We build longitudinal seam welders, on which two banks of air-driven fingers clamp the sheet edges.
We need a clamp control box for the machine's column, worked by two foot switches.

1. Quantity: 120 a year, one for each welder.
2. One press of a foot switch clamps its bank; the next press frees it. If the supply fails or the mandrel switch opens, both banks let go and stay free until a new press.
3. Supply is 120 V, 50/60 Hz. Each bank has one 120 V air valve of 10 W. The foot switches lie on the shop floor, so they may carry no more than 30 V.
4. The column has four tapped M6 holes, 174 mm across by 196 mm up, reached only from the front.
5. Room when shut, apart from the cords: 260 mm wide, 300 mm high, 120 mm deep. Mass before wiring: 5 kg at most, so that one fitter can hold it up.
6. Six three-core rubber cords, 8.5 mm in diameter, arrive together from the left. Entries are half-inch trade size (22.2 mm). Each cord must hold a 156 N (35 lbf) pull.
7. Indoors, 0 to 40 °C, IP30.
8. It is opened only for service, with a screwdriver, and opening it must leave no loose parts. If the front is hinged, it opens at least 120° without straining a wire.
9. The shut front stands an 80 N pull at its middle. Nothing on it may project more than 3 mm, because sheets and sleeves catch.
10. Customers' electricians repair it with a meter and a screwdriver: no software, no soldering to change a switching element.
11. Any metal front is earthed, at 0.1 ohm or less.
12. Cost aim: 300 dollars each in parts and labour, with no more than 2,000 dollars of special tooling in all.
13. The maker is a sheet-metal job shop with a small machining corner. Its brake cannot reliably fold a structural bend tighter than one sheet thickness inside, and one person does all the wiring.

**Design reasoning**

The mechanical loads are small but awkwardly placed: 156 N on any one cord, 80 N on the middle of the front, and whatever a hand does to the front when it is open. I size the shut front for 100 N. The harder problem is room, since six cords, the switching gear and the terminals share a box that must fit around a fixed pattern of four screws.

**Two layers of equipment behind one front**

First I try everything on one back panel. The terminals, earth bar and transformer want a panel of 158 x 210 mm and the relay board wants 107 x 208 mm, together about 55,400 mm². Stretching the box to 260 x 300 mm would give a panel of roughly 188 x 244 mm, or 45,900 mm². That is too small, so the equipment goes in two layers: the relay board on the inside of the front, the fuse block on the right wall, and the rest on the panel behind. Between board and panel there are 81 mm for relays, terminals and wires.

A lift-off cover carrying a board would hang on its wires, so the front is a hinged door. The body is 203.2 x 254 x 101.6 mm, and the door is a pan of 213 x 266 mm with 12.7 mm flanges. The flanges reach 11.2 mm behind the body's rim, so a straight probe finds no way in and I need no gasket.

Sheet steel DC01 suits the shop and spot welds well. Body, end walls and door use about 0.23 m² of it; at 1.52 mm that is 0.23 x 1.52 x 7.85 = 2.7 kg. Sheet of 2 mm would add nearly 0.9 kg and take the 4.4 kg box past its 5 kg limit. Body, end walls and entry plate are laser cut, with structural bends of one thickness inside radius. The end walls carry 16 mm flanges for spot welds. The door is turret punched, because it needs a formed dish, then folded and welded at its corners. All the steel shell is powder coated after welding.

The back panel is 2.28 mm steel on four 7 mm weld nuts. Screwing units straight to the body's back would put screw tips against the column. The separate panel also lets its units be screwed on outside the box. At 158 mm wide it stops 2 mm short of the mounting washers on each side, so the column screws stay reachable.

**Six cords on one short wall**

Screwed cord glands need spanner room. At 40 mm pitch, three 26 mm heads in a row take 106 mm, more than the wall's depth and more than the 90 mm between the hinges. I therefore use snap-in strain reliefs in two staggered rows, no closer than 29.7 mm, which leaves 3.7 mm between heads.

That spacing leaves webs of only 6.1 mm in the wall. A welded entry plate inside doubles the sheet. The plate has the 22.2 mm holes; the wall's holes are 23.6 mm, so the 23.4 mm barbs pass the wall and catch behind the plate. Two sheets make 3.04 mm, and the reliefs accept 3.2 mm. This leaves only 0.08 mm of paint on each outer face, and none if both sheets run thick, so those faces must be masked and the stack gauged.

A continuous hinge would lay its leaf across the front entries. Two 80 mm butt hinges leave the middle of the wall free. Their leaves are 1.9 mm S355, laser cut and curled around 4 mm stainless pins. The 90 mm between hinges also lets the lower pin, 84.5 mm long with its head, enter from above.

The open door must not rest on the cords. Between its curled fingers each body leaf has a third finger that stops the door at 135°. It bears only 8 mm from the pin. A 35 N push at the door's edge, 214 mm out, makes 7.5 N m, or about 470 N on each of two fingers. I estimate that this is close to what the hinge will take, and it needs a test.

The door's wires run for 228 mm along the hinge between two screwed clips, so they mostly twist as it opens. They cross a hem on the left rim, not a cut edge.

**A latch that sits below the face**

Loose screws are ruled out, so I use a captive quarter-turn latch. Its cap is 3.6 mm high and would break the 3 mm limit on a flat door. In a dish 4 mm deep it sits 0.4 mm below the face.

The barrel turns in a hole with two flats. Two rounded corners pass the flats and two square ones stop on them, giving about 90°, with a little play at each end. A cam behind the door swings its ramped nose behind a 12.7 mm lip on the body, with 5.6 mm of overlap at the flat of the nose. The lip is 150 mm long and ends before the mounting screws, so a driver goes straight past it.

With 100 N at the door's middle, the hinge is 107 mm from the pull and the nose about 202 mm from the hinge, so the nose carries 53 N. At the cam's window edges this gives about 15 MPa, against roughly 40 MPa at which moist cast nylon yields at room temperature. Notched corners and a warm box cut that margin, so the pull is to be tried hot. A three-tab stainless spring holds the setting by friction; I estimate 60 N from the three tabs together.

A die-cast actuator and a moulded cam would be cheaper per piece, but their tools would break the 2,000 dollar limit for 120 sets a year. I turn and mill the actuator from free-cutting steel and mill the cam from cast nylon.

**What one press does**

A small programmable controller would save parts, but the electricians are to need no software. I use plug-in relays: for each bank a latching relay that keeps the valve's state, a steering relay that sends alternate presses to set and reset, a foot relay and an interlock relay. Loss of the live feed, or an open mandrel switch, drops both valves. An interlock returns only when its latch is clear and its foot switch is free, so a held foot switch cannot clamp on restart. The model has only the bare board so far; relays, sockets and circuit are still to be drawn.

A 12 VA transformer supplies 24 V to the foot switches. Its primary draws 12 / 120 = 0.1 A behind a 0.25 A fuse; the box has a 3 A fuse. The 0 V side is earthed, so an earth fault in a foot cord cannot act as a press. Six posts welded to the door carry the board, and the two between the banks take the push and pull on a relay.

Hex-socket screws and loose nuts would ask for a hex key and a spanner at five units. Slotted M4 screws therefore hold the board in its posts, the fuse block in two nuts welded outside the right wall, and the transformer, strip and earth bar in the panel's threads.

Transformer, fuse block, 12-way strip, 9-way earth bar, relays, cord reliefs and fasteners are bought. The strip gives each cord a pair of ways. The earth bar has one way for each of six cords, the body, the door and 0 V.

The strip's 120 V screws lie only 2.2 mm below its barriers, and a 12 mm finger sinks 2.3 mm between them. A cover of 1.5 mm clear polycarbonate, drilled in the machining corner, therefore lies on the barriers. Two long screws over nylon spacers hold it together with the strip. Its 6.5 mm holes pass a probe or a 5.5 mm driver; a finger sinks 1 mm into them, and the screws are 3.7 mm down. Fork lugs with insulated sleeves slide in from the sides, so the cover stays on for wiring.

The wires reach the strip 11 mm off the panel, under the cover at 17 mm. The cover's screw heads stand 21 mm off the panel, which leaves 60 mm to the relay board. The earth cores beside the strip loop higher, at 26 mm, so relays that clear them clear the cover too.

**Order of building**

1. Weld nuts, entry plate, end walls, leaves and studs to the body; leaves, posts and stud to the door. Coat both.
2. Fit latch and relay board to the door, and build the panel at the bench.
3. Snap in the cords, then fit panel, fuse block and wiring.
4. Bolt the box to the column through its open front.
5. Hang the door with the latch open, drop in and clip the pins, then plug in the board and tighten the nut over the door's earth lug and the screw over its wire clip.

**Against the request**

- Volume: the processes suit 120 a year without moulds or casting dies.
- Clamping and restart: not shown until the relay circuit is drawn; then to be tested on both banks.
- Supply and foot voltage: 120 V in, met, but transformer and relays must be ordered for 50 Hz too; the switches get a rated 24 V, and the transformer's unloaded voltage is to be measured against the 30 V limit. A rise of a fifth and a supply 10 % high would make 24 x 1.2 x 1.1 = 32 V, so unless its data show less, the secondary must be of lower voltage, with foot relays to match.
- Mounting: met, 174 x 196 mm, from the front.
- Room: met, 224 mm wide over stop fingers and wall nuts, 266 mm high, 103.4 mm deep over the name plate, within 260 x 300 x 120 mm.
- Mass: 4.4 kg before wiring, as drawn; relays and sockets may add 0.6 kg at most to stay within 5 kg.
- Cords: six 22.2 mm entries; the 156 N pull is to be tested.
- IP30: laid out for it; to be probed.
- Temperature: if all 15 W not used by the valves stays inside, 15 / (0.15 m² x 5.5 W/m²K) = 18 K, so 58 °C on the hottest day. To be tested, with units chosen to suit.
- Opening: met, a screwdriver, no loose parts, 135° against 120°. Wire strain is to be tried at full swing.
- Front: sized for 100 N against 80 N, to be tested; projection met at 0.25 mm against 3 mm, the name plate.
- Repair: met for fuses and screwed units, open for relays and cords; relays are to plug in, fuses pull out, and one screwdriver frees the transformer, strip, earth bar, fuse block and board. The fuse block's screws face the left wall and take a driver up to 150 mm long. Only the panel and the box itself hang on hex-socket screws, and no repair takes them off. A new cord needs pliers on its relief: the relief must change, or the buyer must allow the tool.
- Door earth: has its own lead; to be measured against 0.1 ohm, with the stud masked from powder.
- Unit cost and tooling: not costed. The machined latch is the first item to price.
- Maker: structural bends keep to one thickness; only the hem is folded tighter. The panel's units are mounted outside the box, and the cords and loom are wired before the box goes on the column.

The weak spot is the door stop, which will not take a person leaning on the door. If the buyer expects that, it needs a longer arm or a separate stay; the question is still open. The strip's cover lets a meter in with the supply on, but the supply must still be switched off before a wire or a unit is changed. The box also has no contact to stop the weld; the weld controller must do that, which the buyer has yet to confirm.

design.py (build123d, millimetres) builds the pieces and their assembly, and ends with product, the parts list, where each made piece names the folder of its shop programs. Its other words: bodies: what moves as one, the first standing still; joins: how the copies of a body hold; joints: a tree, each at 0 in the pose drawn; after: joints that move first; holds_by: the pair that keeps a setting, or hand, or load; flexible: thin and springy; stops: copies that meet at the end of a range; order: each copy with the way it comes from, and how far; show: about six seconds of the product at work; stands: false if it is held, hung or bolted down; mounted: what a wall, door or bench holds; hosted: borne by the machine named in part_of; part_of: the larger machine; yearly: how many are made in a year; spec: the ratings, loads, sizes and flows of such a product; harnesses: wires and cables with their ends, holds and runs, cut to length.

FILE: design.py
"""Foot-switch clamp control box of a longitudinal seam welder."""
from itertools import pairwise
from math import cos, radians, tan

from build123d import *


# Enclosure
W, H, D = 203.2, 254, 101.6
T = 1.52
BEND_R = T
FOLD = BEND_R + T
REAR = T + D
LIP, LIP_L = 12.7, 150  # latch lip on the right wall, short of the mounting screws
HEM, HEM_L, HEM_R = 10, 210, T / 2  # the door's loom passes over a hem on the left wall
HEM_FOLD = HEM_R + T
END_INSET = 1.5
END_LAP, END_PLAY = 16, 0.15  # spot-weld flanges of the end walls
END_W, END_D = W - 2 * T - 2 * END_PLAY, D - T
DOOR_W, DOOR_H, DOOR_D = 213, 266, 12.7
CORNER_GAP = 0.2  # the door's corners are welded shut and dressed; slit and relief are drawn without the bead
CORNER = T + CORNER_GAP
MID = DOOR_H / 2
CLEAR_M4, CLEAR_M5 = 4.5, 6
MOUNT_D, MOUNT_PITCH = 7.9, (174, 196)  # for 1/4 in or M6 screws
STUD_L, STUD_FOOT, LUG_T, WASHER_T, LOCK_NUT_H = 10, 1, 0.8, 0.8, 5
DOOR_STUD, BODY_STUD = (-45, 113), (66, 56)  # earth studs, one lug on each

# Butt hinges with a stop finger
PIN_D, PIN_HEAD, PIN_TAIL, PIN_PLAY, PIN_EDGE = 4, (6, 1.5), 3, 0.6, 0.3
PIN_CLIP = (3.2, 7, 0.6, 2.7)  # DIN 6799 size 3.2: groove, outside, thickness, mouth
GROOVE_PLAY = 0.05
LEAF_T, EYE_R, CURL = 1.9, PIN_D / 2 + 0.15, 295
KNUCKLE_R = EYE_R + LEAF_T
HINGE_L, HINGE_PITCH, KNUCKLE_L, KNUCKLE_PLAY = 80, 170, 20, 0.5
HINGE_X, HINGE_Y = T - DOOR_W / 2 - EYE_R, DOOR_D + KNUCKLE_R + 0.5
HINGE_OFF = -W / 2 - HINGE_X
LEAF_W, LEAF_LAP, KINK = 38, 9.5, 15
OPEN, STOP_ARM = 135, 8  # the stop keeps the door off the cords
SLIT, SLIT_END = 2, 23
STOP_L = HINGE_L - 2 * KNUCKLE_L - 2 * SLIT
EYE_L = HINGE_L - 2 * KNUCKLE_L - 2 * KNUCKLE_PLAY
CURL_START = Vector(KNUCKLE_R, 0).rotate(Axis.Z, -KINK)
STOP_TIP = Vector(EYE_R - T, -STOP_ARM).rotate(Axis.Z, -OPEN)

# Quarter-turn latch
LATCH_X, TURN = 60.5, 90
DISH_D, DISH_H = 25, 4
CAP_D, CAP_H, CAP_EDGE = 22.4, 3.6, 0.5
SLOT_L, SLOT_W, SLOT_H = 20, 2, 2
HOLE_D, HOLE_FLATS, HOLE_R = 18.1, 14.1, 1.7  # cut after the dish is formed
BARREL_D, BARREL_FLATS, BARREL_L, BARREL_BORE = 17.7, 13.8, 12.5, 7
CHANNEL, CHANNEL_TOP = 3.6, T + 0.1
HUB_D, HUB_H, HUB_GAP, HUB_FILLET = 33, 6, 1.2, 7
CLIP_D, CLIP_T, CLIP_MOUTH, GROOVE_D = 23, 1.3, 10.2, 12  # DIN 6799 size 12
GROOVE_TOP, GROOVE_W = T + HUB_GAP + HUB_H, CLIP_T + GROOVE_PLAY
CAM_H = HUB_H + HUB_GAP + DISH_H
ARM_L, ARM_W, RAMP_H, RAMP = 29.5, 16, 2, 30
SPRING_T, SPRING_D, SPRING_R, SPRING_PLAY = 0.61, 25, 2.5, 0.15
TABS, TAB_FIRST, TAB_W, TAB_ROOT, TAB_RISE, TAB_TOE, TAB_FREE = 3, 60, 7, 14, 28, 3, 7
TAB_LIFT = DISH_H + HUB_GAP - SPRING_T + SPRING_R * (1 / cos(radians(TAB_RISE)) - 1)
KEY_W, KEY_BOSS = CHANNEL - 0.15, BARREL_BORE - 0.6
WINDOWS, WINDOW_R = (18, BARREL_FLATS + 0.4), 1.5

# Name plate and relay board
PLATE, PLATE_AT = (99, 51, 0.25), (-18, 57.5)
BOARD_AT, BOARD_PITCH = (-22.5, -3), (95, 196)
BOARD, POST_H = (107, 208, 1.6), 8  # posts welded to the door carry the relay board
POST_X, POST_PITCH = 5.5, 72  # two posts between the banks take the push and pull on a relay

# The two side screws hold the fuse block; nuts welded to the wall take and earth them
SIDE_Y, SIDE_Z, SIDE_PITCH = 33, -24, 40
FUSE_BLOCK, FUSE_SEAT, POLE_PITCH = (34, 52), 5, 21
FUSE_D, FUSE_L, FUSE_Z, FUSE_TABS = 6.35, 31.8, 15, 68
COVER_T, COVER_FOOT, COVER_TOP, COVER_BARB = 1.2, 2, 21, (0.5, 20, 1.5)

# Cord entries of 1/2 in trade size, in two staggered rows
ENTRY_D, ENTRY_PITCH, ENTRY_STEP, ENTRY_FIRST = 22.2, 32, (25, -16), (33, 31)
ENTRIES = [(ENTRY_FIRST[0] + i * ENTRY_STEP[0], ENTRY_FIRST[1] + i * ENTRY_STEP[1] - row * ENTRY_PITCH)
           for row in range(2) for i in range(3)]
ENTRY_RIM, ENTRY_CLEAR = 16, 23.6  # the entry plate seats the grips, the wall's holes clear them
# So close a bunch leaves no room for a spanner: each grip is squeezed on its cord and snapped in
GRIP_HEAD, GRIP_NECK, GRIP_NOSE, GRIP_BARB, GRIP_SLIT = (26, 6), (22, 3.2), 7, 0.7, 2
CORD_D, JACKET_IN = 8.5, 12

# Back panel and what it carries
PANEL, PANEL_PITCH, NUT_H = (158, 210, 2.28), (138, 190), 7
PANEL_R, TAP_D, COLLAR_H = 3, 4, 1.7
PANEL_Y = D - NUT_H - PANEL[2]
FOOT_H = 7
STRIP_X, STRIP_W, WAYS, WAY_PITCH, WAY_ROWS, WAY_H = -16, 28.5, 12, 11.1, 12.7, 11
STRIP_HOLES = (WAYS + 1) * WAY_PITCH
STRIP_TOP, LID_T, PROBE_D = WAY_H + 6, 1.5, 6.5  # a clear cover lies on the strip's barriers
BAR_X, BAR_MID, BAR_W, BAR_H, BAR_WAYS, BAR_PITCH, BAR_HOLES = -64, -8, 8, 11, 9, 8, 82
TRAFO_AT, TRAFO_HOLES, EAR_T = (56, 46), 50.8, 0.8
CORE, BOBBIN, TAGS, TAG_L = (21, 42, 35), (35, 27, 20), (30, 16), 8
TAG_H = (CORE[2] + BOBBIN[2]) / 2
TIE_BASE, TIE_H = 19, 5
TRUNK_X = 22
PANEL_TIES = [(TRUNK_X, 68), (TRUNK_X, 22), (TRUNK_X, -22), (TRUNK_X, -68), (-30, -94), (52, 1), (52, -78)]

# Screwed P-clips hold the loom on both sides of the hinge
LOOM_D, LOOP_R, LOOP_W, LOOP_ARM, LOOP_TAB = 9.5, 5.9, 10, 11.5, 1.6
CLIP_STUD = (50, -72)


def grid(pitch, at=(0, 0)):
    return [(at[0] + i * pitch[0] / 2, at[1] + j * pitch[1] / 2) for j in (1, -1) for i in (-1, 1)]


def pair(at, pitch):
    return [(at[0], at[1] + j * pitch / 2) for j in (1, -1)]


def row(count, pitch):
    return [((count - 1) / 2 - i) * pitch for i in range(count)]


STRIP_SCREWS = pair((STRIP_X, 0), STRIP_HOLES)
BAR_SCREWS = pair((BAR_X, BAR_MID), BAR_HOLES)
TRAFO_SCREWS = pair(TRAFO_AT, TRAFO_HOLES)
PANEL_TAPS = [*STRIP_SCREWS, *BAR_SCREWS, *TRAFO_SCREWS]
POSTS = pair((POST_X, 0), POST_PITCH)
BOARD_HOLES = [*grid(BOARD_PITCH), *POSTS]
POLES = [SIDE_Y + y for y in row(2, POLE_PITCH)]
BOARD_SCREWS = grid(BOARD_PITCH, BOARD_AT)
SIDE_SCREWS = pair((SIDE_Y, SIDE_Z), SIDE_PITCH)
UP, DOWN = (Align.CENTER, Align.CENTER, Align.MIN), (Align.CENTER, Align.CENTER, Align.MAX)
CUT = Mode.SUBTRACT


def channel(width, depth):
    """Section of a sheet folded to a U, open toward +y."""
    with BuildSketch() as section:
        with Locations((0, depth)):
            RectangleRounded(width, 2 * depth, FOLD)
            RectangleRounded(width - 2 * T, 2 * depth - 2 * T, BEND_R, mode=CUT)
        Rectangle(width, 2 * depth, mode=Mode.INTERSECT)
    return section.sketch


def leaf_root(tip, angle):
    """Where a finger that rises to tip leaves the wall."""
    return Vector(HINGE_OFF, tip.Y + (HINGE_OFF - tip.X) / tan(radians(angle)))


def finger(tip, angle):
    with BuildSketch() as section:
        with BuildLine():
            FilletPolyline((HINGE_OFF, LEAF_W), leaf_root(tip, angle), tip, radius=KNUCKLE_R)
            offset(amount=LEAF_T, side=Side.RIGHT)
        make_face()
    return section.sketch


def make_body():
    with BuildPart() as body:
        with BuildSketch(Plane.XZ):
            add(channel(W, D))
        extrude(amount=H / 2, both=True)
        # Lip and hem are folded from the rims, between reliefs
        for side, length, fold in ((1, LIP_L, FOLD), (-1, HEM_L, HEM_FOLD)):
            with Locations((side * W / 2, 0, D)):
                Box(2 * T, length, 2 * fold, mode=CUT)
                with GridLocations(0, length + T, 1, 2):
                    Box(2 * T, T, 2 * fold + T, mode=CUT)
        with BuildSketch(Plane.XZ):
            with BuildLine():
                FilletPolyline((W / 2, D - LIP), (W / 2, D), (W / 2 - LIP, D), radius=FOLD)
                offset(amount=T, side=Side.LEFT)
            make_face()
        extrude(amount=LIP_L / 2, both=True)
        with BuildSketch(Plane.XZ):
            with Locations((HEM_FOLD - W / 2, D - HEM)):
                SlotOverall(2 * HEM, 2 * HEM_FOLD, rotation=90)
                SlotOverall(2 * (HEM - T), 2 * HEM_R, rotation=90, mode=CUT)
                Rectangle(2 * HEM_FOLD, HEM, align=(Align.CENTER, Align.MAX), mode=CUT)
        extrude(amount=HEM_L / 2, both=True)
        with Locations(*grid(MOUNT_PITCH)):
            Cylinder(MOUNT_D / 2, T, align=UP, mode=CUT)
        for side, places, d in ((-1, ENTRIES, ENTRY_CLEAR), (1, SIDE_SCREWS, CLEAR_M4)):
            with BuildSketch(Plane.YZ):
                with Locations(*[(z, REAR - y) for y, z in places]):
                    Circle(d / 2)
            extrude(amount=side * W, mode=CUT)
    return body.part


def make_end_wall():
    """Back edge on y = 0, flanges toward +z."""
    with BuildPart() as wall:
        with BuildSketch(Plane.XZ.offset(-FOLD)):
            add(channel(END_W, END_LAP))
        extrude(amount=FOLD - END_D)
        with BuildSketch(Plane.YZ):
            with Locations((END_D / 2, 0)):
                add(channel(END_D, END_LAP))
            Rectangle(2 * FOLD, 2 * END_LAP, mode=Mode.INTERSECT)
        extrude(amount=END_W / 2 - FOLD, both=True)
        # The flanges reach into the back corners and keep a probe out
        with BuildSketch(Plane.XY.offset(FOLD)):
            Rectangle(END_W - 2 * CORNER, T, align=(Align.CENTER, Align.MIN))
            with Locations((0, CORNER)), GridLocations(END_W - T, 0, 2, 1):
                Rectangle(T, FOLD, align=(Align.CENTER, Align.MIN))
        extrude(amount=END_LAP - FOLD)
    return wall.part


def make_entry_plate():
    """Doubles the webs between the cord entries against a pull on a cord."""
    with BuildPart() as plate:
        with BuildSketch():
            Polygon(*[ENTRIES[n] for n in (0, 3, 5, 2)], align=None)
            offset(amount=ENTRY_RIM)
            with Locations(*ENTRIES):
                Circle(ENTRY_D / 2, mode=CUT)
        extrude(amount=T)
    return plate.part


def latch_hole(inset=0):
    with BuildSketch() as hole:
        Circle(HOLE_D / 2 - inset)
        Rectangle(HOLE_FLATS - 2 * inset, HOLE_D, mode=Mode.INTERSECT)
        if inset < HOLE_R:
            fillet(hole.vertices(), HOLE_R - inset)
    return hole.sketch


def make_door():
    """Front face on z = 0, flanges and dish toward +z."""
    hole = latch_hole()
    with BuildPart() as door:
        with BuildSketch(Plane.XZ):
            add(channel(DOOR_W, DOOR_D))
        extrude(amount=DOOR_H / 2 - FOLD, both=True)
        with BuildSketch(Plane.YZ):
            add(channel(DOOR_H, DOOR_D))
        extrude(amount=DOOR_W / 2 - FOLD, both=True)
        # The top and bottom flanges close the corners over the side flanges
        with BuildSketch(Plane.XY.offset(FOLD)):
            with GridLocations(0, DOOR_H - T, 1, 2):
                Rectangle(DOOR_W, T)
            with GridLocations(DOOR_W - T, 0, 2, 1):
                Rectangle(T, DOOR_H - 2 * CORNER)
        extrude(amount=DOOR_D - FOLD)
        with Locations((LATCH_X, 0, T)):
            Cone(DISH_D / 2 + DISH_H, DISH_D / 2, DISH_H, align=UP)
        with Locations((LATCH_X, 0)):
            Cone(DISH_D / 2 + DISH_H, DISH_D / 2, DISH_H, align=UP, mode=CUT)
        fillet(door.faces().filter_by(GeomType.CONE).edges().sort_by(Axis.Z)[0], FOLD)
        with BuildSketch():
            with Locations((LATCH_X, 0)):
                add(hole)
        extrude(amount=DOOR_D, mode=CUT)
    return door.part


def make_body_leaf():
    """About the hinge's axis: two curled fingers, and between them the door's stop."""
    with BuildPart() as leaf:
        with BuildSketch(Plane.XY.offset(HINGE_L / 2)):
            add(finger(CURL_START, KINK))
        extrude(amount=-KNUCKLE_L)
        with BuildSketch(Plane.XZ.rotated((0, 0, -KINK))):
            with Locations((EYE_R + LEAF_T / 2, (HINGE_L - KNUCKLE_L) / 2)):
                Rectangle(LEAF_T, KNUCKLE_L)
        revolve(axis=-Axis.Z, revolution_arc=CURL)
        mirror(about=Plane.XY)
        extrude(finger(STOP_TIP, OPEN - 90), STOP_L / 2, both=True)
        with Locations((HINGE_OFF, LEAF_W)):
            Box(LEAF_T, LEAF_W - SLIT_END, HINGE_L, align=(Align.MAX, Align.MAX, Align.CENTER))
    return leaf.part


def make_door_leaf():
    with BuildPart() as leaf:
        with BuildSketch(Plane.XZ):
            with Locations((EYE_R + LEAF_T / 2, 0)):
                Rectangle(LEAF_T, EYE_L)
        revolve(axis=Axis.Z, revolution_arc=CURL)
        forward = (Align.MIN, Align.MAX, Align.CENTER)
        with Locations((EYE_R, 0)):
            Box(LEAF_T, HINGE_Y - DOOR_D, EYE_L, align=forward)
        with Locations((EYE_R, DOOR_D - HINGE_Y)):
            Box(LEAF_T, LEAF_LAP, HINGE_L, align=forward)
    return leaf.part


def make_hinge_pin():
    """Headed wire, grooved for a clip under the lower knuckle."""
    with BuildPart() as pin:
        with Locations((0, 0, HINGE_L / 2)):
            Cylinder(PIN_D / 2, HINGE_L + PIN_TAIL, align=DOWN)
            Cylinder(PIN_HEAD[0] / 2, PIN_HEAD[1], align=UP)
        with BuildSketch(Plane.XY.offset(-HINGE_L / 2 - PIN_PLAY)):
            Circle(PIN_D)
            Circle(PIN_CLIP[0] / 2, mode=CUT)
        extrude(amount=-PIN_CLIP[2] - GROOVE_PLAY, mode=CUT)
        chamfer(pin.edges().sort_by(Axis.Z)[0], PIN_EDGE)
    return pin.part


def barrel_section():
    """Two round corners pass the flats of the door's hole, two square ones stop on them."""
    with BuildSketch() as section:
        Circle(BARREL_FLATS / 2)
        for corner in (Align.MIN, Align.MAX):
            Rectangle(BARREL_FLATS / 2, BARREL_FLATS / 2, align=corner)
        Circle(BARREL_D / 2, mode=Mode.INTERSECT)
    return section.sketch


def make_latch_actuator():
    with BuildPart() as actuator:
        Cylinder(CAP_D / 2, CAP_H, align=UP)
        chamfer(actuator.edges().sort_by(Axis.Z)[-1], CAP_EDGE)
        with BuildSketch(Plane.XY.offset(CAP_H)):
            SlotOverall(SLOT_L, SLOT_W)
        extrude(amount=-SLOT_H, mode=CUT)
        extrude(barrel_section(), BARREL_L, dir=(0, 0, -1))
        with BuildSketch(Plane.XY.offset(-GROOVE_TOP)):
            Circle(CAP_D / 2)
            Circle(GROOVE_D / 2, mode=CUT)
        extrude(amount=-GROOVE_W, mode=CUT)
        # Channel and bore for the cam's centre tab
        with Locations((0, 0, -CHANNEL_TOP)):
            Box(BARREL_D, CHANNEL, BARREL_L, align=DOWN, mode=CUT)
            Cylinder(BARREL_BORE / 2, BARREL_L, align=DOWN, mode=CUT)
    return actuator.part


def cam_outline():
    with BuildSketch() as outline:
        Circle(HUB_D / 2)
        SlotCenterPoint((ARM_L / 2, 0), (ARM_L, 0), ARM_W)
        fillet(outline.vertices().filter_by_position(Axis.X, 0, HUB_D / 2), HUB_FILLET)
    return outline.sketch


def cam_windows():
    """Two windows for the barrel's prongs leave the centre tab."""
    with BuildSketch() as windows:
        Rectangle(*WINDOWS)
        Rectangle(WINDOWS[0], KEY_W, mode=CUT)
        Circle(KEY_BOSS / 2, mode=CUT)
        fillet(windows.vertices(), WINDOW_R)
    return windows.sketch


def make_latch_cam():
    with BuildPart() as cam:
        extrude(cam_outline(), HUB_H)
        # The ramped nose draws the door onto the rim
        with Locations((ARM_L, 0)):
            Cylinder(ARM_W / 2, CAM_H - T - RAMP_H, align=UP)
        with Locations((ARM_L, 0, CAM_H - T)):
            Cone(ARM_W / 2, ARM_W / 2 - RAMP_H / tan(radians(RAMP)), RAMP_H, align=DOWN)
        extrude(cam_windows(), HUB_H, mode=CUT)
    return cam.part


def spring_eye():
    with BuildSketch() as eye:
        add(barrel_section())
        offset(amount=SPRING_PLAY)
    return eye.sketch


def make_latch_spring():
    with BuildPart() as tab:
        with BuildSketch(Plane.XZ):
            with BuildLine():
                crest = Vector(TAB_ROOT + TAB_LIFT / tan(radians(TAB_RISE)), TAB_LIFT)
                toe = crest + Vector(TAB_TOE, 0).rotate(Axis.Z, -TAB_RISE)
                FilletPolyline((0, 0), (TAB_ROOT, 0), crest, toe, radius=(SPRING_R + SPRING_T, SPRING_R))
                offset(amount=SPRING_T, side=Side.LEFT)
            make_face()
        extrude(amount=TAB_W / 2, both=True)
    with BuildPart() as spring:
        Cylinder(SPRING_D / 2, SPRING_T, align=UP)
        with PolarLocations(0, TABS, TAB_FIRST):
            add(tab.part)
        extrude(spring_eye(), SPRING_T, mode=CUT)
    return spring.part


def make_back_panel():
    with BuildPart() as panel:
        with BuildSketch():
            RectangleRounded(*PANEL[:2], PANEL_R)
        extrude(amount=PANEL[2])
        with Locations(*grid(PANEL_PITCH)):
            Hole(CLEAR_M5 / 2)
        # Drawn collars give each M4 thread one diameter of length
        with Locations(*PANEL_TAPS):
            Cylinder((TAP_D + PANEL[2]) / 2, COLLAR_H, align=DOWN)
            Hole(TAP_D / 2)
    return panel.part


def make_relay_board():
    with BuildPart() as board:
        Box(*BOARD, align=UP)
        with Locations(*BOARD_HOLES):
            Hole(CLEAR_M4 / 2)
    return board.part


def make_strip_cover():
    """A probe or a driver passes its holes, a finger does not."""
    with BuildPart() as cover:
        Box(STRIP_W, STRIP_HOLES + WAY_PITCH, LID_T, align=UP)
        with GridLocations(WAY_ROWS, WAY_PITCH, 2, WAYS):
            Hole(PROBE_D / 2)
        with Locations(*pair((0, 0), STRIP_HOLES)):
            Hole(CLEAR_M4 / 2)
    return cover.part


def make_name_plate():
    with BuildPart() as plate:
        Box(*PLATE, align=UP)
    return plate.part


# Bought parts
def make_button_screw(d, length):
    """ISO 7380."""
    rim, top = 0.95 * d, 0.55 * d
    with BuildPart() as screw:
        with BuildSketch(Plane.XZ):
            with BuildLine():
                Polyline((0.4 * d, top), (0, top), (0, -length), (d / 2, -length), (d / 2, 0), (rim, 0), (rim, 0.3))
                RadiusArc((rim, 0.3), (0.4 * d, top), -1.2 * d)
            make_face()
        revolve(axis=Axis.Z)
        with BuildSketch(Plane.XY.offset(top)):
            RegularPolygon({4: 2.5, 5: 3, 6: 4}[d] / 2, 6, major_radius=False)
        extrude(amount=-0.35 * d, mode=CUT)
    return screw.part


def make_slotted_screw(length):
    """ISO 1207 M4."""
    with BuildPart() as screw:
        Cylinder(3.5, 2.6, align=UP)
        Cylinder(2, length, align=DOWN)
        with Locations((0, 0, 2.6)):
            Box(8, 1.2, 1.2, align=DOWN, mode=CUT)
    return screw.part


def make_ring(bore, d, height):
    with BuildPart() as ring:
        Cylinder(d / 2, height, align=UP)
        Hole(bore / 2)
    return ring.part


def make_nut(d, flats, height, overall=0):
    with BuildPart() as nut:
        with BuildSketch():
            RegularPolygon(flats / 2, 6, major_radius=False)
        extrude(amount=height)
        Cylinder(flats / 2 - 0.3, overall or height, align=UP)
        Hole(d / 2)
    return nut.part


def make_e_clip(groove, d, thickness, mouth):
    # DIN 6799, its mouth toward -x; the three lugs are one bore
    with BuildPart() as clip:
        add(make_ring(groove, d, thickness))
        Box(d, mouth, thickness, align=(Align.MAX, Align.CENTER, Align.MIN), mode=CUT)
    return clip.part


def make_loom_clip():
    """P-clip, its loop toward +x; band and cushion are one."""
    with BuildPart() as clip:
        with BuildSketch(Plane.XZ):
            with Locations((LOOP_ARM, 0)):
                Rectangle(LOOP_ARM + LOOP_W / 2, LOOP_TAB, align=(Align.MAX, Align.MIN))
            with Locations((LOOP_ARM, LOOP_R)):
                Circle(LOOP_R)
                Circle(LOOM_D / 2, mode=CUT)
        extrude(amount=LOOP_W / 2, both=True)
        Hole(CLEAR_M4 / 2)
    return clip.part


def make_weld_stud():
    with BuildPart() as stud:
        Cylinder(4, STUD_FOOT, align=UP)
        Cylinder(2, STUD_L, align=UP)
    return stud.part


def make_cord_grip():
    # Both halves as closed on the cord, without the kink that locks it
    with BuildPart() as grip:
        Cylinder(GRIP_HEAD[0] / 2, GRIP_HEAD[1], align=UP)
        fillet(grip.edges().sort_by(Axis.Z)[-1], 1.5)
        Cylinder(GRIP_NECK[0] / 2, GRIP_NECK[1], align=DOWN)
        with Locations((0, 0, -GRIP_NECK[1])):
            Cone(GRIP_NECK[0] / 2 - 2 * GRIP_BARB, GRIP_NECK[0] / 2 + GRIP_BARB, GRIP_NOSE, align=DOWN)
        Box(GRIP_SLIT, GRIP_HEAD[0], GRIP_NECK[1] + GRIP_NOSE, align=DOWN, mode=CUT)
        Hole(CORD_D / 2)
    return grip.part


def make_barrier_strip():
    with BuildPart() as strip:
        Box(STRIP_W, STRIP_HOLES + WAY_PITCH, FOOT_H, align=UP)
        Box(STRIP_W, WAYS * WAY_PITCH, WAY_H - 1, align=UP)
        with GridLocations(0, WAY_PITCH, 1, WAYS + 1):
            Box(STRIP_W, 1.6, STRIP_TOP, align=UP)
        with Locations(*pair((0, 0), STRIP_HOLES)):
            Hole(CLEAR_M4 / 2)
        with Locations((0, 0, WAY_H)), GridLocations(WAY_ROWS, WAY_PITCH, 2, WAYS):
            Hole(1.75, 6)
    return strip.part


def make_strip_terminal():
    """One way of the barrier strip: a link under two binding screws."""
    with BuildPart() as terminal:
        Box(WAY_ROWS + 9, 8, 1, align=DOWN)
        with GridLocations(WAY_ROWS, 0, 2, 1):
            with Locations((0, 0, 1.6)):
                Cylinder(1.75, 7, align=DOWN)
            with Locations((0, 0, 3.8)):
                Cylinder(3.6, 2.2, align=DOWN)
                Box(1, 8, 1, align=DOWN, mode=CUT)
    return terminal.part


def make_earth_bar():
    with BuildPart() as bar:
        Box(BAR_W, BAR_HOLES + BAR_W, FOOT_H, align=UP)
        Box(BAR_W, BAR_WAYS * BAR_PITCH, BAR_H, align=UP)
        with GridLocations(0, BAR_PITCH, 1, BAR_WAYS):
            Cylinder(2.5, BAR_H + 3, align=UP)
            with Locations((0, 0, BAR_H + 3)):
                Box(1, 6, 2.4, mode=CUT)
            with Locations((0, 0, FOOT_H / 2)):
                Cylinder(2, BAR_W, rotation=(0, 90, 0), mode=CUT)
        with Locations(*pair((0, 0), BAR_HOLES)):
            Hole(CLEAR_M4 / 2)
    return bar.part


def cover_barbs():
    with BuildPart() as barbs:
        with Locations((0, 0, COVER_FOOT)), GridLocations(FUSE_BLOCK[0] - COVER_BARB[0], 0, 2, 1):
            Box(*COVER_BARB, align=UP)
    return barbs.part


def make_fuse_block():
    with BuildPart() as block:
        Box(*FUSE_BLOCK, FOOT_H, align=UP)
        with Locations((0, 0, FOOT_H)), Locations(*pair((0, 0), SIDE_PITCH)):
            CounterBoreHole(CLEAR_M4 / 2, 4.5, FOOT_H - FUSE_SEAT)
        add(cover_barbs(), mode=CUT)
    return block.part


def make_fuse_cover():
    wide, long = FUSE_BLOCK
    with BuildPart() as cover:
        with Locations((0, 0, COVER_FOOT)):
            Box(wide + 2 * COVER_T, long, COVER_TOP - COVER_FOOT, align=UP)
        Box(wide, long - 2 * COVER_T, COVER_TOP - COVER_T, align=UP, mode=CUT)
        Box(wide, long, FOOT_H, align=UP, mode=CUT)
        with GridLocations(POLE_PITCH, 0, 2, 1):
            Box(8, long, FOOT_H + 2, align=UP, mode=CUT)
        add(cover_barbs())
    return cover.part


def make_fuse_clip():
    """Clip and its 4.8 mm tab, at the +y end of the block."""
    with BuildPart() as clip:
        with BuildSketch(Plane.XZ.offset(-FUSE_L / 2)):
            with Locations((0, FUSE_Z)):
                Circle(FUSE_D / 2 + 0.5)
                Rectangle(4.8, FUSE_Z - FOOT_H, align=(Align.CENTER, Align.MAX))
                Circle(FUSE_D / 2, mode=CUT)
                Rectangle(FUSE_D - 0.7, FUSE_D, align=(Align.CENTER, Align.MIN), mode=CUT)
        extrude(amount=6)
        with Locations((0, FUSE_TABS / 2, FOOT_H)):
            Box(4.8, (FUSE_TABS - FUSE_L) / 2 + 4, 0.5, align=(Align.CENTER, Align.MAX, Align.MIN))
    return clip.part


def make_fuse():
    with BuildPart() as fuse:
        Cylinder(FUSE_D / 2 - 0.3, FUSE_L, rotation=(90, 0, 0))
        with GridLocations(0, FUSE_L - 6, 1, 2):
            Cylinder(FUSE_D / 2, 6, rotation=(90, 0, 0))
    return fuse.part


def make_transformer():
    with BuildPart() as transformer:
        with BuildSketch():
            RectangleRounded(CORE[0], TRAFO_HOLES + 10, 4)
        extrude(amount=EAR_T)
        Box(*CORE, align=UP)
        with BuildSketch(Plane.XY.offset(CORE[2] / 2)):
            RectangleRounded(*BOBBIN[:2], 4)
        extrude(amount=BOBBIN[2] / 2, both=True)
        with Locations((0, 0, TAG_H)), GridLocations(*TAGS, 2, 2):
            Box(0.5, 4.8, TAG_L, align=UP)
        with Locations(*pair((0, 0), TRAFO_HOLES)):
            Hole(CLEAR_M4 / 2)
    return transformer.part


def make_tie_mount():
    with BuildPart() as mount:
        Box(TIE_BASE, TIE_BASE, 1.8, align=UP)
        Box(9, 9, TIE_H, align=UP)
        with Locations((0, 0, 1.8)):
            Box(9, 4.5, 1.8, align=UP, mode=CUT)
            Box(4.5, 9, 1.8, align=UP, mode=CUT)
    return mount.part


def at(x, y, z):
    """A point of the product, its height counted from the box's middle."""
    return [x, y, MID + z]


def over_panel(x, z, height):
    return at(x, PANEL_Y - height, z)


def names(piece, *numbers):
    return [f"{piece}-{n}" for n in numbers]


def every(piece, count):
    return names(piece, *range(1, count + 1))


def put(copies, way, travel=30, **more):
    return {"put": copies, "from": way, "travel": travel, **more}


def thread(male, d, pitch, start, end):
    return [{"male": male, "d": d, "pitch": pitch, "from": [0, 0, start], "to": [0, 0, end]}]


def slotted(length):
    return {"bought": f"slotted cheese head screw M4 x {length}", "material": "mild steel S235", "finish": "zinc steel",
            "threads": thread(True, 4, 0.7, 0, -length)}


RIGHT, LEFT, BACK, FRONT, ABOVE, BELOW = [1, 0, 0], [-1, 0, 0], [0, 1, 0], [0, -1, 0], [0, 0, 1], [0, 0, -1]
GREY = "#b0b2b3 paint"
STRIP = "barrier terminal strip 12 way 11.1 pitch 300 V 20 A"
HOLDER = "fuse holder 2 pole 6.3 x 32, 300 V 15 A"
WELD_STUD = {"bought": "flanged weld stud M4 x 10", "material": "mild steel S235", "finish": "copper",
             "threads": thread(True, 4, 0.7, STUD_FOOT, STUD_L)}

# The six cords: the nets of their two working cores, their free length, and their way toward the machine
# They run on for metres to its switches, valves and isolator
CORDS = {
    "Foot strip B": (("FOOT_B", "24V"), 256, [(-143, 36, 12), (-170, 35, -15), (-192, 34, -44), (-204, 27, -75), (-215, 18, -103), (-232, 5, -120), (-252, -3, -126), (-276, -10, -127)]),
    "Foot strip A": (("FOOT_A", "24V"), 245, [(-162, 62, -5), (-192, 66, -27), (-231, 70, -54), (-271, 72, -79), (-312, 72, -105)]),
    "Valve A": (("N", "VALVE_A"), 239, [(-164, 83, -10), (-198, 83, -26), (-236, 83, -50), (-275, 83, -74), (-317, 83, -101)]),
    "Valve B": (("N", "VALVE_B"), 247, [(-141, 38, -11), (-165, 42, -37), (-188, 45, -71), (-209, 41, -99), (-231, 33, -115), (-264, 30, -121), (-297, 33, -123)]),
    "Mandrel switch": (("MANDREL", "L"), 248, [(-153, 60, -23), (-179, 60, -42), (-200, 61, -70), (-215, 56, -99), (-235, 50, -117), (-272, 46, -124), (-306, 46, -127)]),
    "Supply": (("N", "LINE"), 247, [(-160, 83, -48), (-185, 82, -82), (-210, 74, -110), (-242, 68, -123), (-282, 64, -126), (-313, 59, -127)]),
}
WAY_Z, PAIR_Z = row(WAYS, WAY_PITCH), row(WAYS // 2, 2 * WAY_PITCH)
BAR_Z = [BAR_MID + z for z in row(BAR_WAYS, BAR_PITCH)]  # one wire a way: box, six cords, 0 V, door
BOARD_Y = T + POST_H + BOARD[2]
LOOM, TEE, BREAKOUTS = TIE_H + 4, 8, (7.5, 7, 7.5, 8.3, 8.8, 9.3)  # heights of the loom over the panel
WIRED_AFTER = "Loom clip-2"


def end(on, by, place, out, **more):
    return {"on": on, "by": by, "at": place, "out": out, **more}


def strip_end(n, side):
    """Fork lugs on the nth pair of ways, from the cords' side (-1) or the loom's (1)."""
    x, heights = STRIP_X + side * WAY_ROWS / 2, WAY_Z[2 * n:2 * n + 2]
    return end("Barrier strip-1", "fork", over_panel(x, sum(heights) / 2, WAY_H), [side, 0, 0], row=FRONT,
               pins={str(i + 1): over_panel(x, z, WAY_H) for i, z in enumerate(heights)})


def bar_end(n, side):
    return end("Earth bar-1", "ferrule", over_panel(BAR_X + side * BAR_W / 2, BAR_Z[n], FOOT_H / 2), [side, 0, 0])


def cord(n, name):
    (y, z), (nets, length, way) = ENTRIES[n], CORDS[name]
    cores = list(zip([*nets, "PE"], ["strip.1", "strip.2", "bar.1"], ["white", "black", "green"]))
    behind_relays = [at(JACKET_IN + 10 - W / 2, 60, z)] if n % 3 == 0 else []
    return {"name": f"{name} cord", "after": WIRED_AFTER,
            "ends": {"machine": {"by": "open", "at": at(*way[-1]), "out": list((Vector(way[-2]) - Vector(way[-1])).normalized())},
                     "jacket": {"by": "strip", "at": at(JACKET_IN - W / 2, y, z), "along": RIGHT},
                     "strip": strip_end(n, -1), "bar": bar_end(n + 1, 1)},
            "holds": {"grip": {"by": f"Cord grip-{n + 1}", "at": at(-W / 2 - GRIP_HEAD[1] / 2, y, z), "along": RIGHT}},
            "runs": [["machine", length, *[at(*p) for p in way[-2::-1]], "grip", JACKET_IN + GRIP_HEAD[1] / 2, "jacket"],
                     dressed("jacket", 0, *behind_relays, over_panel(BAR_X + 4, PAIR_Z[n], 19), "strip"),
                     # The earth core loops over its bar, so that it lets go last
                     dressed("jacket", 0, *behind_relays, *[over_panel(BAR_X + x, BAR_Z[n + 1], 26) for x in (0, 24)], "bar")],
            "cables": [{"kind": "3x1.3 rubber cord 16/3 SJOOW 300 V", "d": CORD_D, "from": "machine", "to": "jacket",
                        "cores": [[net, str(i + 1), str(i + 1), colour, 0.4] for i, (net, _, colour) in enumerate(cores)]}],
            "wires": [[net, f"jacket.{i + 1}", to, f"AWG16 {colour}", 0.4] for i, (net, to, colour) in enumerate(cores)]}


# Fuse block and transformer take fully insulated push-ons
def fuse_end(n, side):
    place = at(W / 2 - T - FOOT_H - 0.25, POLES[n], SIDE_Z + side * (FUSE_TABS / 2 - 6))
    return end(f"Fuse clip-{2 * n + (1 if side > 0 else 2)}", "spade 4.8", place, [0, 0, side])


def winding_end(side):
    x, z, height = TRAFO_AT[0] + side * TAGS[0] / 2, TRAFO_AT[1], TAG_H + TAG_L - 6
    return end("Transformer-1", "spade 4.8", over_panel(x, z, height), FRONT,
               pins={str(i + 1): over_panel(*p, height) for i, p in enumerate(pair((x, z), TAGS[1]))})


def dressed(*via):
    return {"via": list(via), "dressed": True}


LOOM_HARNESS = {
    "name": "Loom", "after": WIRED_AFTER,
    "ends": {**{f"tb{n + 1}": strip_end(n, 1) for n in range(6)},
             **{f"{name}{n + 1}": fuse_end(n, side) for n in range(2) for name, side in (("fuse_top", 1), ("fuse_foot", -1))},
             "primary": winding_end(1), "secondary": winding_end(-1),
             "mains": {"board": "Relay board-1", "ref": "J1"},
             "foot": {"board": "Relay board-1", "ref": "J2"},
             "door_earth": end("Earth stud-2", "ring M4", at(DOOR_STUD[0], T + STUD_FOOT, DOOR_STUD[1]), LEFT, row=BACK),
             "bar_0v": bar_end(7, 1), "bar_door": bar_end(8, 1)},
    "holds": {**{f"t{n + 1}": {"tie": f"Tie mount-{n + 1}", "at": over_panel(*p, LOOM), "along": ABOVE if p[0] == TRUNK_X else RIGHT}
                 for n, p in enumerate(PANEL_TIES)},
              "door": {"by": "Loom clip-1", "at": at(BOARD_SCREWS[0][0] - LOOP_ARM, BOARD_Y + LOOP_R, BOARD_SCREWS[0][1]), "along": ABOVE},
              "wall": {"by": "Loom clip-2", "at": at(T + STUD_FOOT + LOOP_R - W / 2, CLIP_STUD[0], CLIP_STUD[1] - LOOP_ARM), "along": BACK},
              "high": {"at": over_panel(86, 26, 28), "along": FRONT},
              "low": {"at": over_panel(84, -78, 28), "along": FRONT},
              "tee": {"at": over_panel(TRUNK_X, 1, TEE), "along": ABOVE},
              "bottom": {"at": over_panel(TRUNK_X, -82, LOOM), "along": ABOVE},
              "corner": {"at": over_panel(-44, -94, LOOM), "along": RIGHT},
              **{f"b{n + 1}": {"at": over_panel(TRUNK_X, PAIR_Z[n], height), "along": ABOVE} for n, height in enumerate(BREAKOUTS)}},
    "runs": [dressed("mains", 0, at(-42, 46, 85), at(-70, 24, 114), "door"),
             dressed("foot", 0, at(-20, 44, 100), at(-68, 22, 117), "door"),
             dressed("door_earth", 0, at(-76, 10, 115), "door"),
             {"via": ["door", 228, at(-84, 15, -30), at(-88, 18, -88), "wall"], "cover": "spiral"},
             dressed("t1", 0, over_panel(TRUNK_X + 2, 78, 25), over_panel(28, 56, 62), over_panel(41, TRAFO_AT[1], 64), "secondary"),
             dressed("high", 0, over_panel(78, 30, 62), over_panel(71, TRAFO_AT[1], 64), "primary"),
             *[dressed(a, 0, b) for way in ["wall corner t5 bottom t4 b6 b5 t3 b4 tee b3 t2 b2 b1 t1", "bar_0v corner bar_door",
                                            "tee t6 high", "fuse_top1 high fuse_top2", "bottom t7 low",
                                            "fuse_foot1 low fuse_foot2", *[f"b{n} tb{n}" for n in range(1, 7)]]
               for a, b in pairwise(way.split())]],
    "wires": [[net, a, b, f"AWG18 {colour}", 0.4] for net, colour, chain in [
        ("LINE", "black", "tb6.2 fuse_top1.1"),
        ("L", "black", "fuse_foot2.1 fuse_foot1.1 tb5.2"),
        ("PRIMARY", "black", "fuse_top2.1 primary.1"),  # 0.25 A is 2.5 times the primary's rated current
        ("N", "white", "mains.4 tb6.1 tb4.1 tb3.1 primary.2"),
        ("MANDREL>L", "red", "tb5.1 mains.2"),  # an open mandrel drops the board's interlock relays: each bank then needs a new press
        ("VALVE_A", "red", "tb3.2 mains.1"),
        ("VALVE_B", "red", "tb4.2 mains.3"),
        ("24V", "blue", "secondary.1 tb1.2 tb2.2"),
        ("FOOT_A", "blue", "tb2.1 foot.3"),
        ("FOOT_B", "blue", "tb1.1 foot.1"),
        ("0V", "grey", "secondary.2 foot.2"),
        ("0V>PE", "green-yellow", "secondary.2 bar_0v.1"),  # an earth fault in a foot cord blows the fuse and cannot work a relay
        ("PE", "green-yellow", "bar_door.1 door_earth.1")] for a, b in pairwise(chain.split())],
}
BOND = {"name": "Earth bond", "after": WIRED_AFTER,
        "ends": {"stud": end("Earth stud-1", "ring M4", at(T + STUD_FOOT - W / 2, *BODY_STUD), BACK, row=RIGHT), "bar": bar_end(0, -1)},
        "runs": [dressed("stud", 0, "bar")], "wires": [["PE", "stud.1", "bar.1", "AWG16 green-yellow"]]}

if __name__ == "__main__":
    def facing(way, x, y, z):
        """A place whose +z points that way and whose +y points up."""
        return Plane(at(x, y, z), x_dir=Vector(ABOVE).cross(Vector(way)), z_dir=way).location

    def on_panel(x, z, height=0):
        return facing(FRONT, x, PANEL_Y - height, z)

    hinges = [Pos(at(HINGE_X, HINGE_Y, z)) for z in row(2, HINGE_PITCH)]
    studs = [facing(RIGHT, T - W / 2, *BODY_STUD), facing(BACK, DOOR_STUD[0], T, DOOR_STUD[1])]
    clip_stud = facing(RIGHT, T - W / 2, *CLIP_STUD)
    board = facing(BACK, BOARD_AT[0], T + POST_H, BOARD_AT[1])
    board_corners = [facing(BACK, x, BOARD_Y, z) for x, z in BOARD_SCREWS]
    loom_clips = [board_corners[0], clip_stud * Pos(0, 0, STUD_FOOT) * Rot(0, 0, -90)]
    post_seats = [loom_clips[0] * Pos(0, 0, LOOP_TAB), *board_corners[1:],
                  *[board * Pos(*p, BOARD[2]) for p in POSTS]]
    nut_seats = [*[stud * Pos(0, 0, STUD_FOOT + LUG_T) for stud in studs[::-1]], loom_clips[1] * Pos(0, 0, LOOP_TAB)]
    fuse_block = facing(LEFT, W / 2 - T, SIDE_Y, SIDE_Z)
    poles = [facing(LEFT, W / 2 - T, y, SIDE_Z) for y in POLES]
    ends = [Location(at(0, D, H / 2 - END_INSET), (180, 0, 0)), Location(at(0, D, END_INSET - H / 2), (0, 0, 180))]

    def copies(piece, places):
        return [place * piece for place in places]

    assembly = Compound(children=[
        facing(FRONT, 0, REAR, 0) * make_body(),  # Body-1
        *copies(make_end_wall(), ends),  # End wall
        facing(RIGHT, T - W / 2, 0, 0) * make_entry_plate(),  # Entry plate-1
        Location(at(0, 0, 0), (-90, 0, 0)) * make_door(),  # Door-1
        *copies(make_body_leaf(), hinges),  # Body leaf
        *copies(make_door_leaf(), hinges),  # Door leaf
        *copies(make_hinge_pin(), hinges),  # Hinge pin
        *copies(make_e_clip(*PIN_CLIP), [hinge * Pos(0, 0, -HINGE_L / 2 - PIN_PLAY) * Rot(0, 180, 0) for hinge in hinges]),  # Pin clip
        facing(FRONT, LATCH_X, DISH_H, 0) * make_latch_actuator(),  # Latch actuator-1
        facing(FRONT, LATCH_X, T + CAM_H, 0) * make_latch_cam(),  # Latch cam-1
        facing(FRONT, LATCH_X, T + CAM_H - HUB_H, 0) * make_latch_spring(),  # Latch spring-1
        facing(FRONT, LATCH_X, T + CAM_H + CLIP_T, 0) * Rot(0, 0, 90) * make_e_clip(GROOVE_D, CLIP_D, CLIP_T, CLIP_MOUTH),  # Latch clip-1
        facing(FRONT, PLATE_AT[0], 0, PLATE_AT[1]) * make_name_plate(),  # Name plate-1
        board * make_relay_board(),  # Relay board-1
        *copies(make_ring(4, 8, POST_H), [board * Pos(*p, -POST_H) for p in BOARD_HOLES]),  # Board post
        *copies(make_slotted_screw(8), post_seats),  # Post screw
        *copies(make_ring(4.3, 9, WASHER_T), nut_seats),  # Washer
        *copies(make_nut(4, 7, 3.2, LOCK_NUT_H), [seat * Pos(0, 0, WASHER_T) for seat in nut_seats]),  # Lock nut
        *copies(make_weld_stud(), studs),  # Earth stud
        clip_stud * make_weld_stud(),  # Clip stud-1
        *copies(make_loom_clip(), loom_clips),  # Loom clip
        *copies(make_ring(5, 11, NUT_H), [facing(FRONT, x, D, z) for x, z in grid(PANEL_PITCH)]),  # Weld nut
        *copies(make_ring(6.4, 12, 1.6), [facing(FRONT, x, D, z) for x, z in grid(MOUNT_PITCH)]),  # Mounting washer
        *copies(make_button_screw(6, 12), [facing(FRONT, x, D - 1.6, z) for x, z in grid(MOUNT_PITCH)]),  # Mounting screw
        *copies(make_cord_grip(), [facing(LEFT, -W / 2, y, z) for y, z in ENTRIES]),  # Cord grip
        *copies(make_slotted_screw(12), [facing(LEFT, W / 2 - T - FUSE_SEAT, y, z) for y, z in SIDE_SCREWS]),  # Side screw
        *copies(make_ring(4, 8, POST_H), [facing(RIGHT, W / 2, y, z) for y, z in SIDE_SCREWS]),  # Wall nut
        on_panel(0, 0, -PANEL[2]) * make_back_panel(),  # Back panel-1
        *copies(make_button_screw(5, 8), [on_panel(*p) for p in grid(PANEL_PITCH)]),  # Panel screw
        *copies(make_slotted_screw(12), [on_panel(*p, FOOT_H) for p in BAR_SCREWS]),  # Bar screw
        on_panel(*TRAFO_AT) * make_transformer(),  # Transformer-1
        *copies(make_slotted_screw(8), [on_panel(*p, EAR_T) for p in TRAFO_SCREWS]),  # Transformer screw
        on_panel(STRIP_X, 0) * make_barrier_strip(),  # Barrier strip-1
        on_panel(STRIP_X, 0, STRIP_TOP) * make_strip_cover(),  # Strip cover-1
        *copies(make_ring(4.3, 8, STRIP_TOP - FOOT_H), [on_panel(*p, FOOT_H) for p in STRIP_SCREWS]),  # Cover spacer
        *copies(make_slotted_screw(25), [on_panel(*p, STRIP_TOP + LID_T) for p in STRIP_SCREWS]),  # Strip screw
        *copies(make_strip_terminal(), [on_panel(STRIP_X, z, WAY_H) for z in row(WAYS, WAY_PITCH)]),  # Strip terminal
        on_panel(BAR_X, BAR_MID) * make_earth_bar(),  # Earth bar-1
        fuse_block * make_fuse_block(),  # Fuse block-1
        fuse_block * make_fuse_cover(),  # Fuse cover-1
        *copies(make_fuse_clip(), [pole * Rot(0, 0, a) for pole in poles for a in (0, 180)]),  # Fuse clip
        poles[0] * Pos(0, 0, FUSE_Z) * make_fuse(),  # Main fuse-1
        poles[1] * Pos(0, 0, FUSE_Z) * make_fuse(),  # Transformer fuse-1
        *copies(make_tie_mount(), [on_panel(*p) for p in PANEL_TIES]),  # Tie mount
    ])

product = {
    "name": "Seam welder clamp control box",
    "yearly": 120,
    "part_of": "longitudinal seam welder",
    "stands": False,
    "mounted": ["Body-1", *every("Mounting screw", 4)],
    "pieces": {
        "Body": {"folder": "body", "material": "steel DC01", "finish": GREY},
        "End wall": {"folder": "end_wall", "material": "steel DC01", "finish": GREY},
        "Entry plate": {"folder": "entry_plate", "material": "steel DC01", "finish": GREY},
        "Door": {"folder": "door", "material": "steel DC01", "finish": GREY},
        # The leaves are S355MC cold-forming sheet
        "Body leaf": {"folder": "body_leaf", "material": "structural steel S355", "finish": GREY},
        "Door leaf": {"folder": "door_leaf", "material": "structural steel S355", "finish": GREY},
        "Hinge pin": {"folder": "hinge_pin", "material": "stainless steel 304", "finish": "stainless steel"},
        "Latch actuator": {"folder": "latch_actuator", "material": "free-cutting steel 11SMnPb30", "finish": "zinc steel"},
        "Latch cam": {"folder": "latch_cam", "material": "PA6 cast", "finish": "black plastic"},
        "Latch spring": {"folder": "latch_spring", "material": "stainless spring steel 301", "finish": "stainless steel", "flexible": True},
        "Back panel": {"folder": "back_panel", "material": "steel DC01", "finish": "white paint"},
        "Relay board": {"folder": "relay_board", "material": "FR4", "finish": "green plastic"},
        "Name plate": {"folder": "name_plate", "material": "polyester film", "finish": "#2b2729 plastic"},
        "Strip cover": {"folder": "strip_cover", "material": "PC V0", "finish": "clear"},
        "Weld nut": {"bought": "round weld spacer nut M5 x 7", "material": "mild steel S235", "finish": GREY,
                     "threads": thread(False, 5, 0.8, NUT_H, 0)},
        "Board post": {"bought": "round weld spacer nut M4 x 8", "material": "mild steel S235", "finish": GREY,
                       "threads": thread(False, 4, 0.7, POST_H, 0)},
        "Wall nut": {"bought": "round weld spacer nut M4 x 8", "material": "mild steel S235", "finish": GREY,
                     "threads": thread(False, 4, 0.7, 0, POST_H)},
        "Earth stud": WELD_STUD,
        "Clip stud": WELD_STUD,
        "Side screw": slotted(12),
        "Post screw": slotted(8),
        "Transformer screw": slotted(8),
        "Bar screw": slotted(12),
        "Strip screw": slotted(25),
        "Panel screw": {"bought": "ISO7380 M5x8", "finish": "zinc steel"},
        "Mounting screw": {"bought": "ISO7380 M6x12", "finish": "zinc steel", "hosted": True},
        "Mounting washer": {"bought": "ISO7089 M6"},
        "Washer": {"bought": "ISO7089 M4"},
        "Lock nut": {"bought": "ISO10511 M4"},
        "Latch clip": {"bought": "DIN6799 12"},
        "Pin clip": {"bought": "DIN6799 3.2", "finish": "stainless steel"},
        "Loom clip": {"bought": "cushioned P-clip 9.5 mm", "material": "steel DC01", "finish": "zinc steel"},
        "Cover spacer": {"bought": "round spacer 8 x 4.3 x 10", "material": "PA6", "finish": "white plastic"},
        "Cord grip": {"bought": "snap-in strain relief bushing for 8.5 mm round cord, 22.2 hole, wall to 3.2", "material": "PA6", "finish": "black plastic"},
        "Barrier strip": {"bought": STRIP, "material": "PA6 V0", "finish": "black plastic"},
        "Strip terminal": {"bought": STRIP, "material": "brass C260", "finish": "nickel"},
        "Earth bar": {"bought": "earth terminal bar 9 way", "material": "brass C360", "finish": "brass"},
        "Fuse block": {"bought": HOLDER, "material": "bakelite", "finish": "black plastic"},
        "Fuse clip": {"bought": HOLDER, "material": "phosphor bronze", "finish": "nickel"},
        "Fuse cover": {"bought": "snap-on cover for a 2 pole block", "material": "PC V0", "finish": "clear"},
        "Main fuse": {"bought": "fuse 6.3 x 32, 250 V 3 A", "material": "glass", "finish": "clear", "grams": 2},
        "Transformer fuse": {"bought": "fuse 6.3 x 32, 250 V 0.25 A", "material": "glass", "finish": "clear", "grams": 2},
        "Transformer": {"bought": "split-bobbin transformer 120 V to 24 V 12 VA, with thermal fuse and 4.8 mm tabs",
                        "material": "electrical steel M400-50A", "finish": "zinc steel", "grams": 320},
        "Tie mount": {"bought": "self-adhesive cable tie mount 19 x 19", "material": "PA6", "finish": "white plastic"},
    },
    "bodies": {
        "box": ["Body-1"],
        "door": ["Door-1", *every("Door leaf", 2), "Name plate-1", "Relay board-1", "Earth stud-2", "Loom clip-1",
                 *every("Board post", 6), *every("Post screw", 6), "Washer-1", "Lock nut-1"],
        "latch": ["Latch actuator-1", "Latch cam-1", "Latch spring-1", "Latch clip-1"],
    },
    "joins": [
        # Spot welds on the laps and on each body leaf's heel and curled fingers; projection welds under door leaves and nuts
        # Studs and posts are welded by capacitor discharge, which leaves the outside unmarked
        *[[c, "Body-1", "weld"] for c in [*every("End wall", 2), "Entry plate-1", *every("Body leaf", 2), *every("Weld nut", 4), *every("Wall nut", 2), "Earth stud-1", "Clip stud-1"]],
        *[[c, "Door-1", "weld"] for c in [*every("Door leaf", 2), *every("Board post", 6), "Earth stud-2"]],
        *[[f"Pin clip-{n}", f"Hinge pin-{n}", "snap"] for n in (1, 2)],
        ["Latch clip-1", "Latch actuator-1", "snap"],
        *[[c, "Entry plate-1", "snap"] for c in every("Cord grip", 6)],
        ["Name plate-1", "Door-1", "glue"],
        *[[c, "Back panel-1", "glue"] for c in every("Tie mount", len(PANEL_TIES))],
        ["Fuse cover-1", "Fuse block-1", "snap"],
        *[["Main fuse-1", c, "snap"] for c in names("Fuse clip", 1, 2)],
        *[["Transformer fuse-1", c, "snap"] for c in names("Fuse clip", 3, 4)],
    ],
    "joints": [
        {"name": "door", "type": "hinge", "on": "box", "moves": "door", "at": at(HINGE_X, HINGE_Y, 0), "axis": BELOW,
         "range": [0, OPEN], "after": {"latch": TURN}, "holds_by": "hand"},
        {"name": "latch", "type": "hinge", "on": "door", "moves": "latch", "at": at(LATCH_X, DISH_H, 0), "axis": FRONT,
         "range": [0, TURN], "holds_by": ["Latch spring-1", "Door-1"]},
    ],
    "stops": [
        {"joint": "door", "at": 0, "between": ["Door-1", "Body-1"]},
        *[{"joint": "door", "at": OPEN, "between": ["Door-1", leaf]} for leaf in every("Body leaf", 2)],
        *[{"joint": "latch", "at": angle, "between": ["Latch actuator-1", "Door-1"]} for angle in (0, TURN)],
    ],
    "harnesses": [*[cord(n, name) for n, name in enumerate(CORDS)], BOND, LOOM_HARNESS],
    "order": [
        {"put": ["Body-1"]},
        put(every("Weld nut", 4), FRONT, 110),
        put(["Entry plate-1"], RIGHT),
        put(["End wall-1"], ABOVE),
        put(["End wall-2"], BELOW),
        put(every("Body leaf", 2), LEFT),  # a jig's rod through the knuckles keeps the leaves in line
        put(["Earth stud-1", "Clip stud-1", *every("Wall nut", 2)], RIGHT),
        # Body and door are powder coated after their welds, before anything else goes on
        {"group": "door", "steps": [
            {"put": ["Door-1"]},
            put([*every("Door leaf", 2), *every("Board post", 6), "Earth stud-2"], BACK),
            put(["Latch actuator-1", "Name plate-1"], FRONT),
            put(["Latch spring-1"], BACK),
            put(["Latch cam-1"], BACK),
            {"put": ["Latch clip-1"], "path": [[0, 0, 20], [0, 30, 0]]},  # across the channel, so that all three lugs seat on the prongs
            put(["Relay board-1"], BACK),
            put(["Loom clip-1", "Washer-1"], BACK),
            put([*every("Post screw", 6), "Lock nut-1"], BACK)]},  # the earth lug's nut and the loom clip's screw are tightened once the door hangs
        {"group": "panel", "steps": [
            {"put": ["Back panel-1"]},
            put(["Barrier strip-1", *every("Strip terminal", WAYS)], FRONT),
            put(["Earth bar-1", "Transformer-1", *every("Tie mount", len(PANEL_TIES))], FRONT),
            put(every("Cover spacer", 2), FRONT),
            put(["Strip cover-1"], FRONT),
            put([*every("Strip screw", 2), *every("Bar screw", 2), *every("Transformer screw", 2)], FRONT, 50)]},
        put(every("Cord grip", 6), LEFT),  # each goes in with its cord
        put(["@panel"], FRONT, 110),
        put(every("Panel screw", 4), FRONT, 110),
        put(["Fuse block-1", *every("Fuse clip", 4)], LEFT),
        put(every("Side screw", 2), LEFT),
        put(["Main fuse-1", "Transformer fuse-1"], LEFT),
        put(["Fuse cover-1"], LEFT),
        put(["Loom clip-2"], RIGHT, 15),
        put(names("Washer", 2, 3), RIGHT, 15),
        put(names("Lock nut", 2, 3), RIGHT, 15),
        *[put(every(piece, 4), FRONT, 120) for piece in ("Mounting washer", "Mounting screw")],
        put(["@door"], FRONT, 80),  # it is hung with the latch turned open, and its plugs go in afterwards
        {"put": every("Hinge pin", 2), "path": [[0, 0, HINGE_L + PIN_TAIL + 1], [-30, 0, 0]]},
        put(every("Pin clip", 2), LEFT),
    ],
    "spec": {
        "size": [None, None, DOOR_H], "grams": 4400, "volts": 120, "watts": 35, "ip": 30, "celsius": [0, 40],
        "mates": [["Body-1", "holes {} x {}".format(*MOUNT_PITCH)]],
        "loads": [{"joint": "latch", "newton_metres": 1.5}, {"on": "Door-1", "newtons": 100, "way": FRONT, "at": at(0, 0, 0)},
                  {"on": "Cord grip-4", "newtons": 156, "way": LEFT}],
    },
    "show": [
        {"move": {"latch": TURN}, "seconds": 1},
        {"move": {"door": OPEN}, "seconds": 2.5},
        {"move": {"door": 0}, "seconds": 2},
        {"move": {"latch": 0}, "seconds": 1},
    ],
}
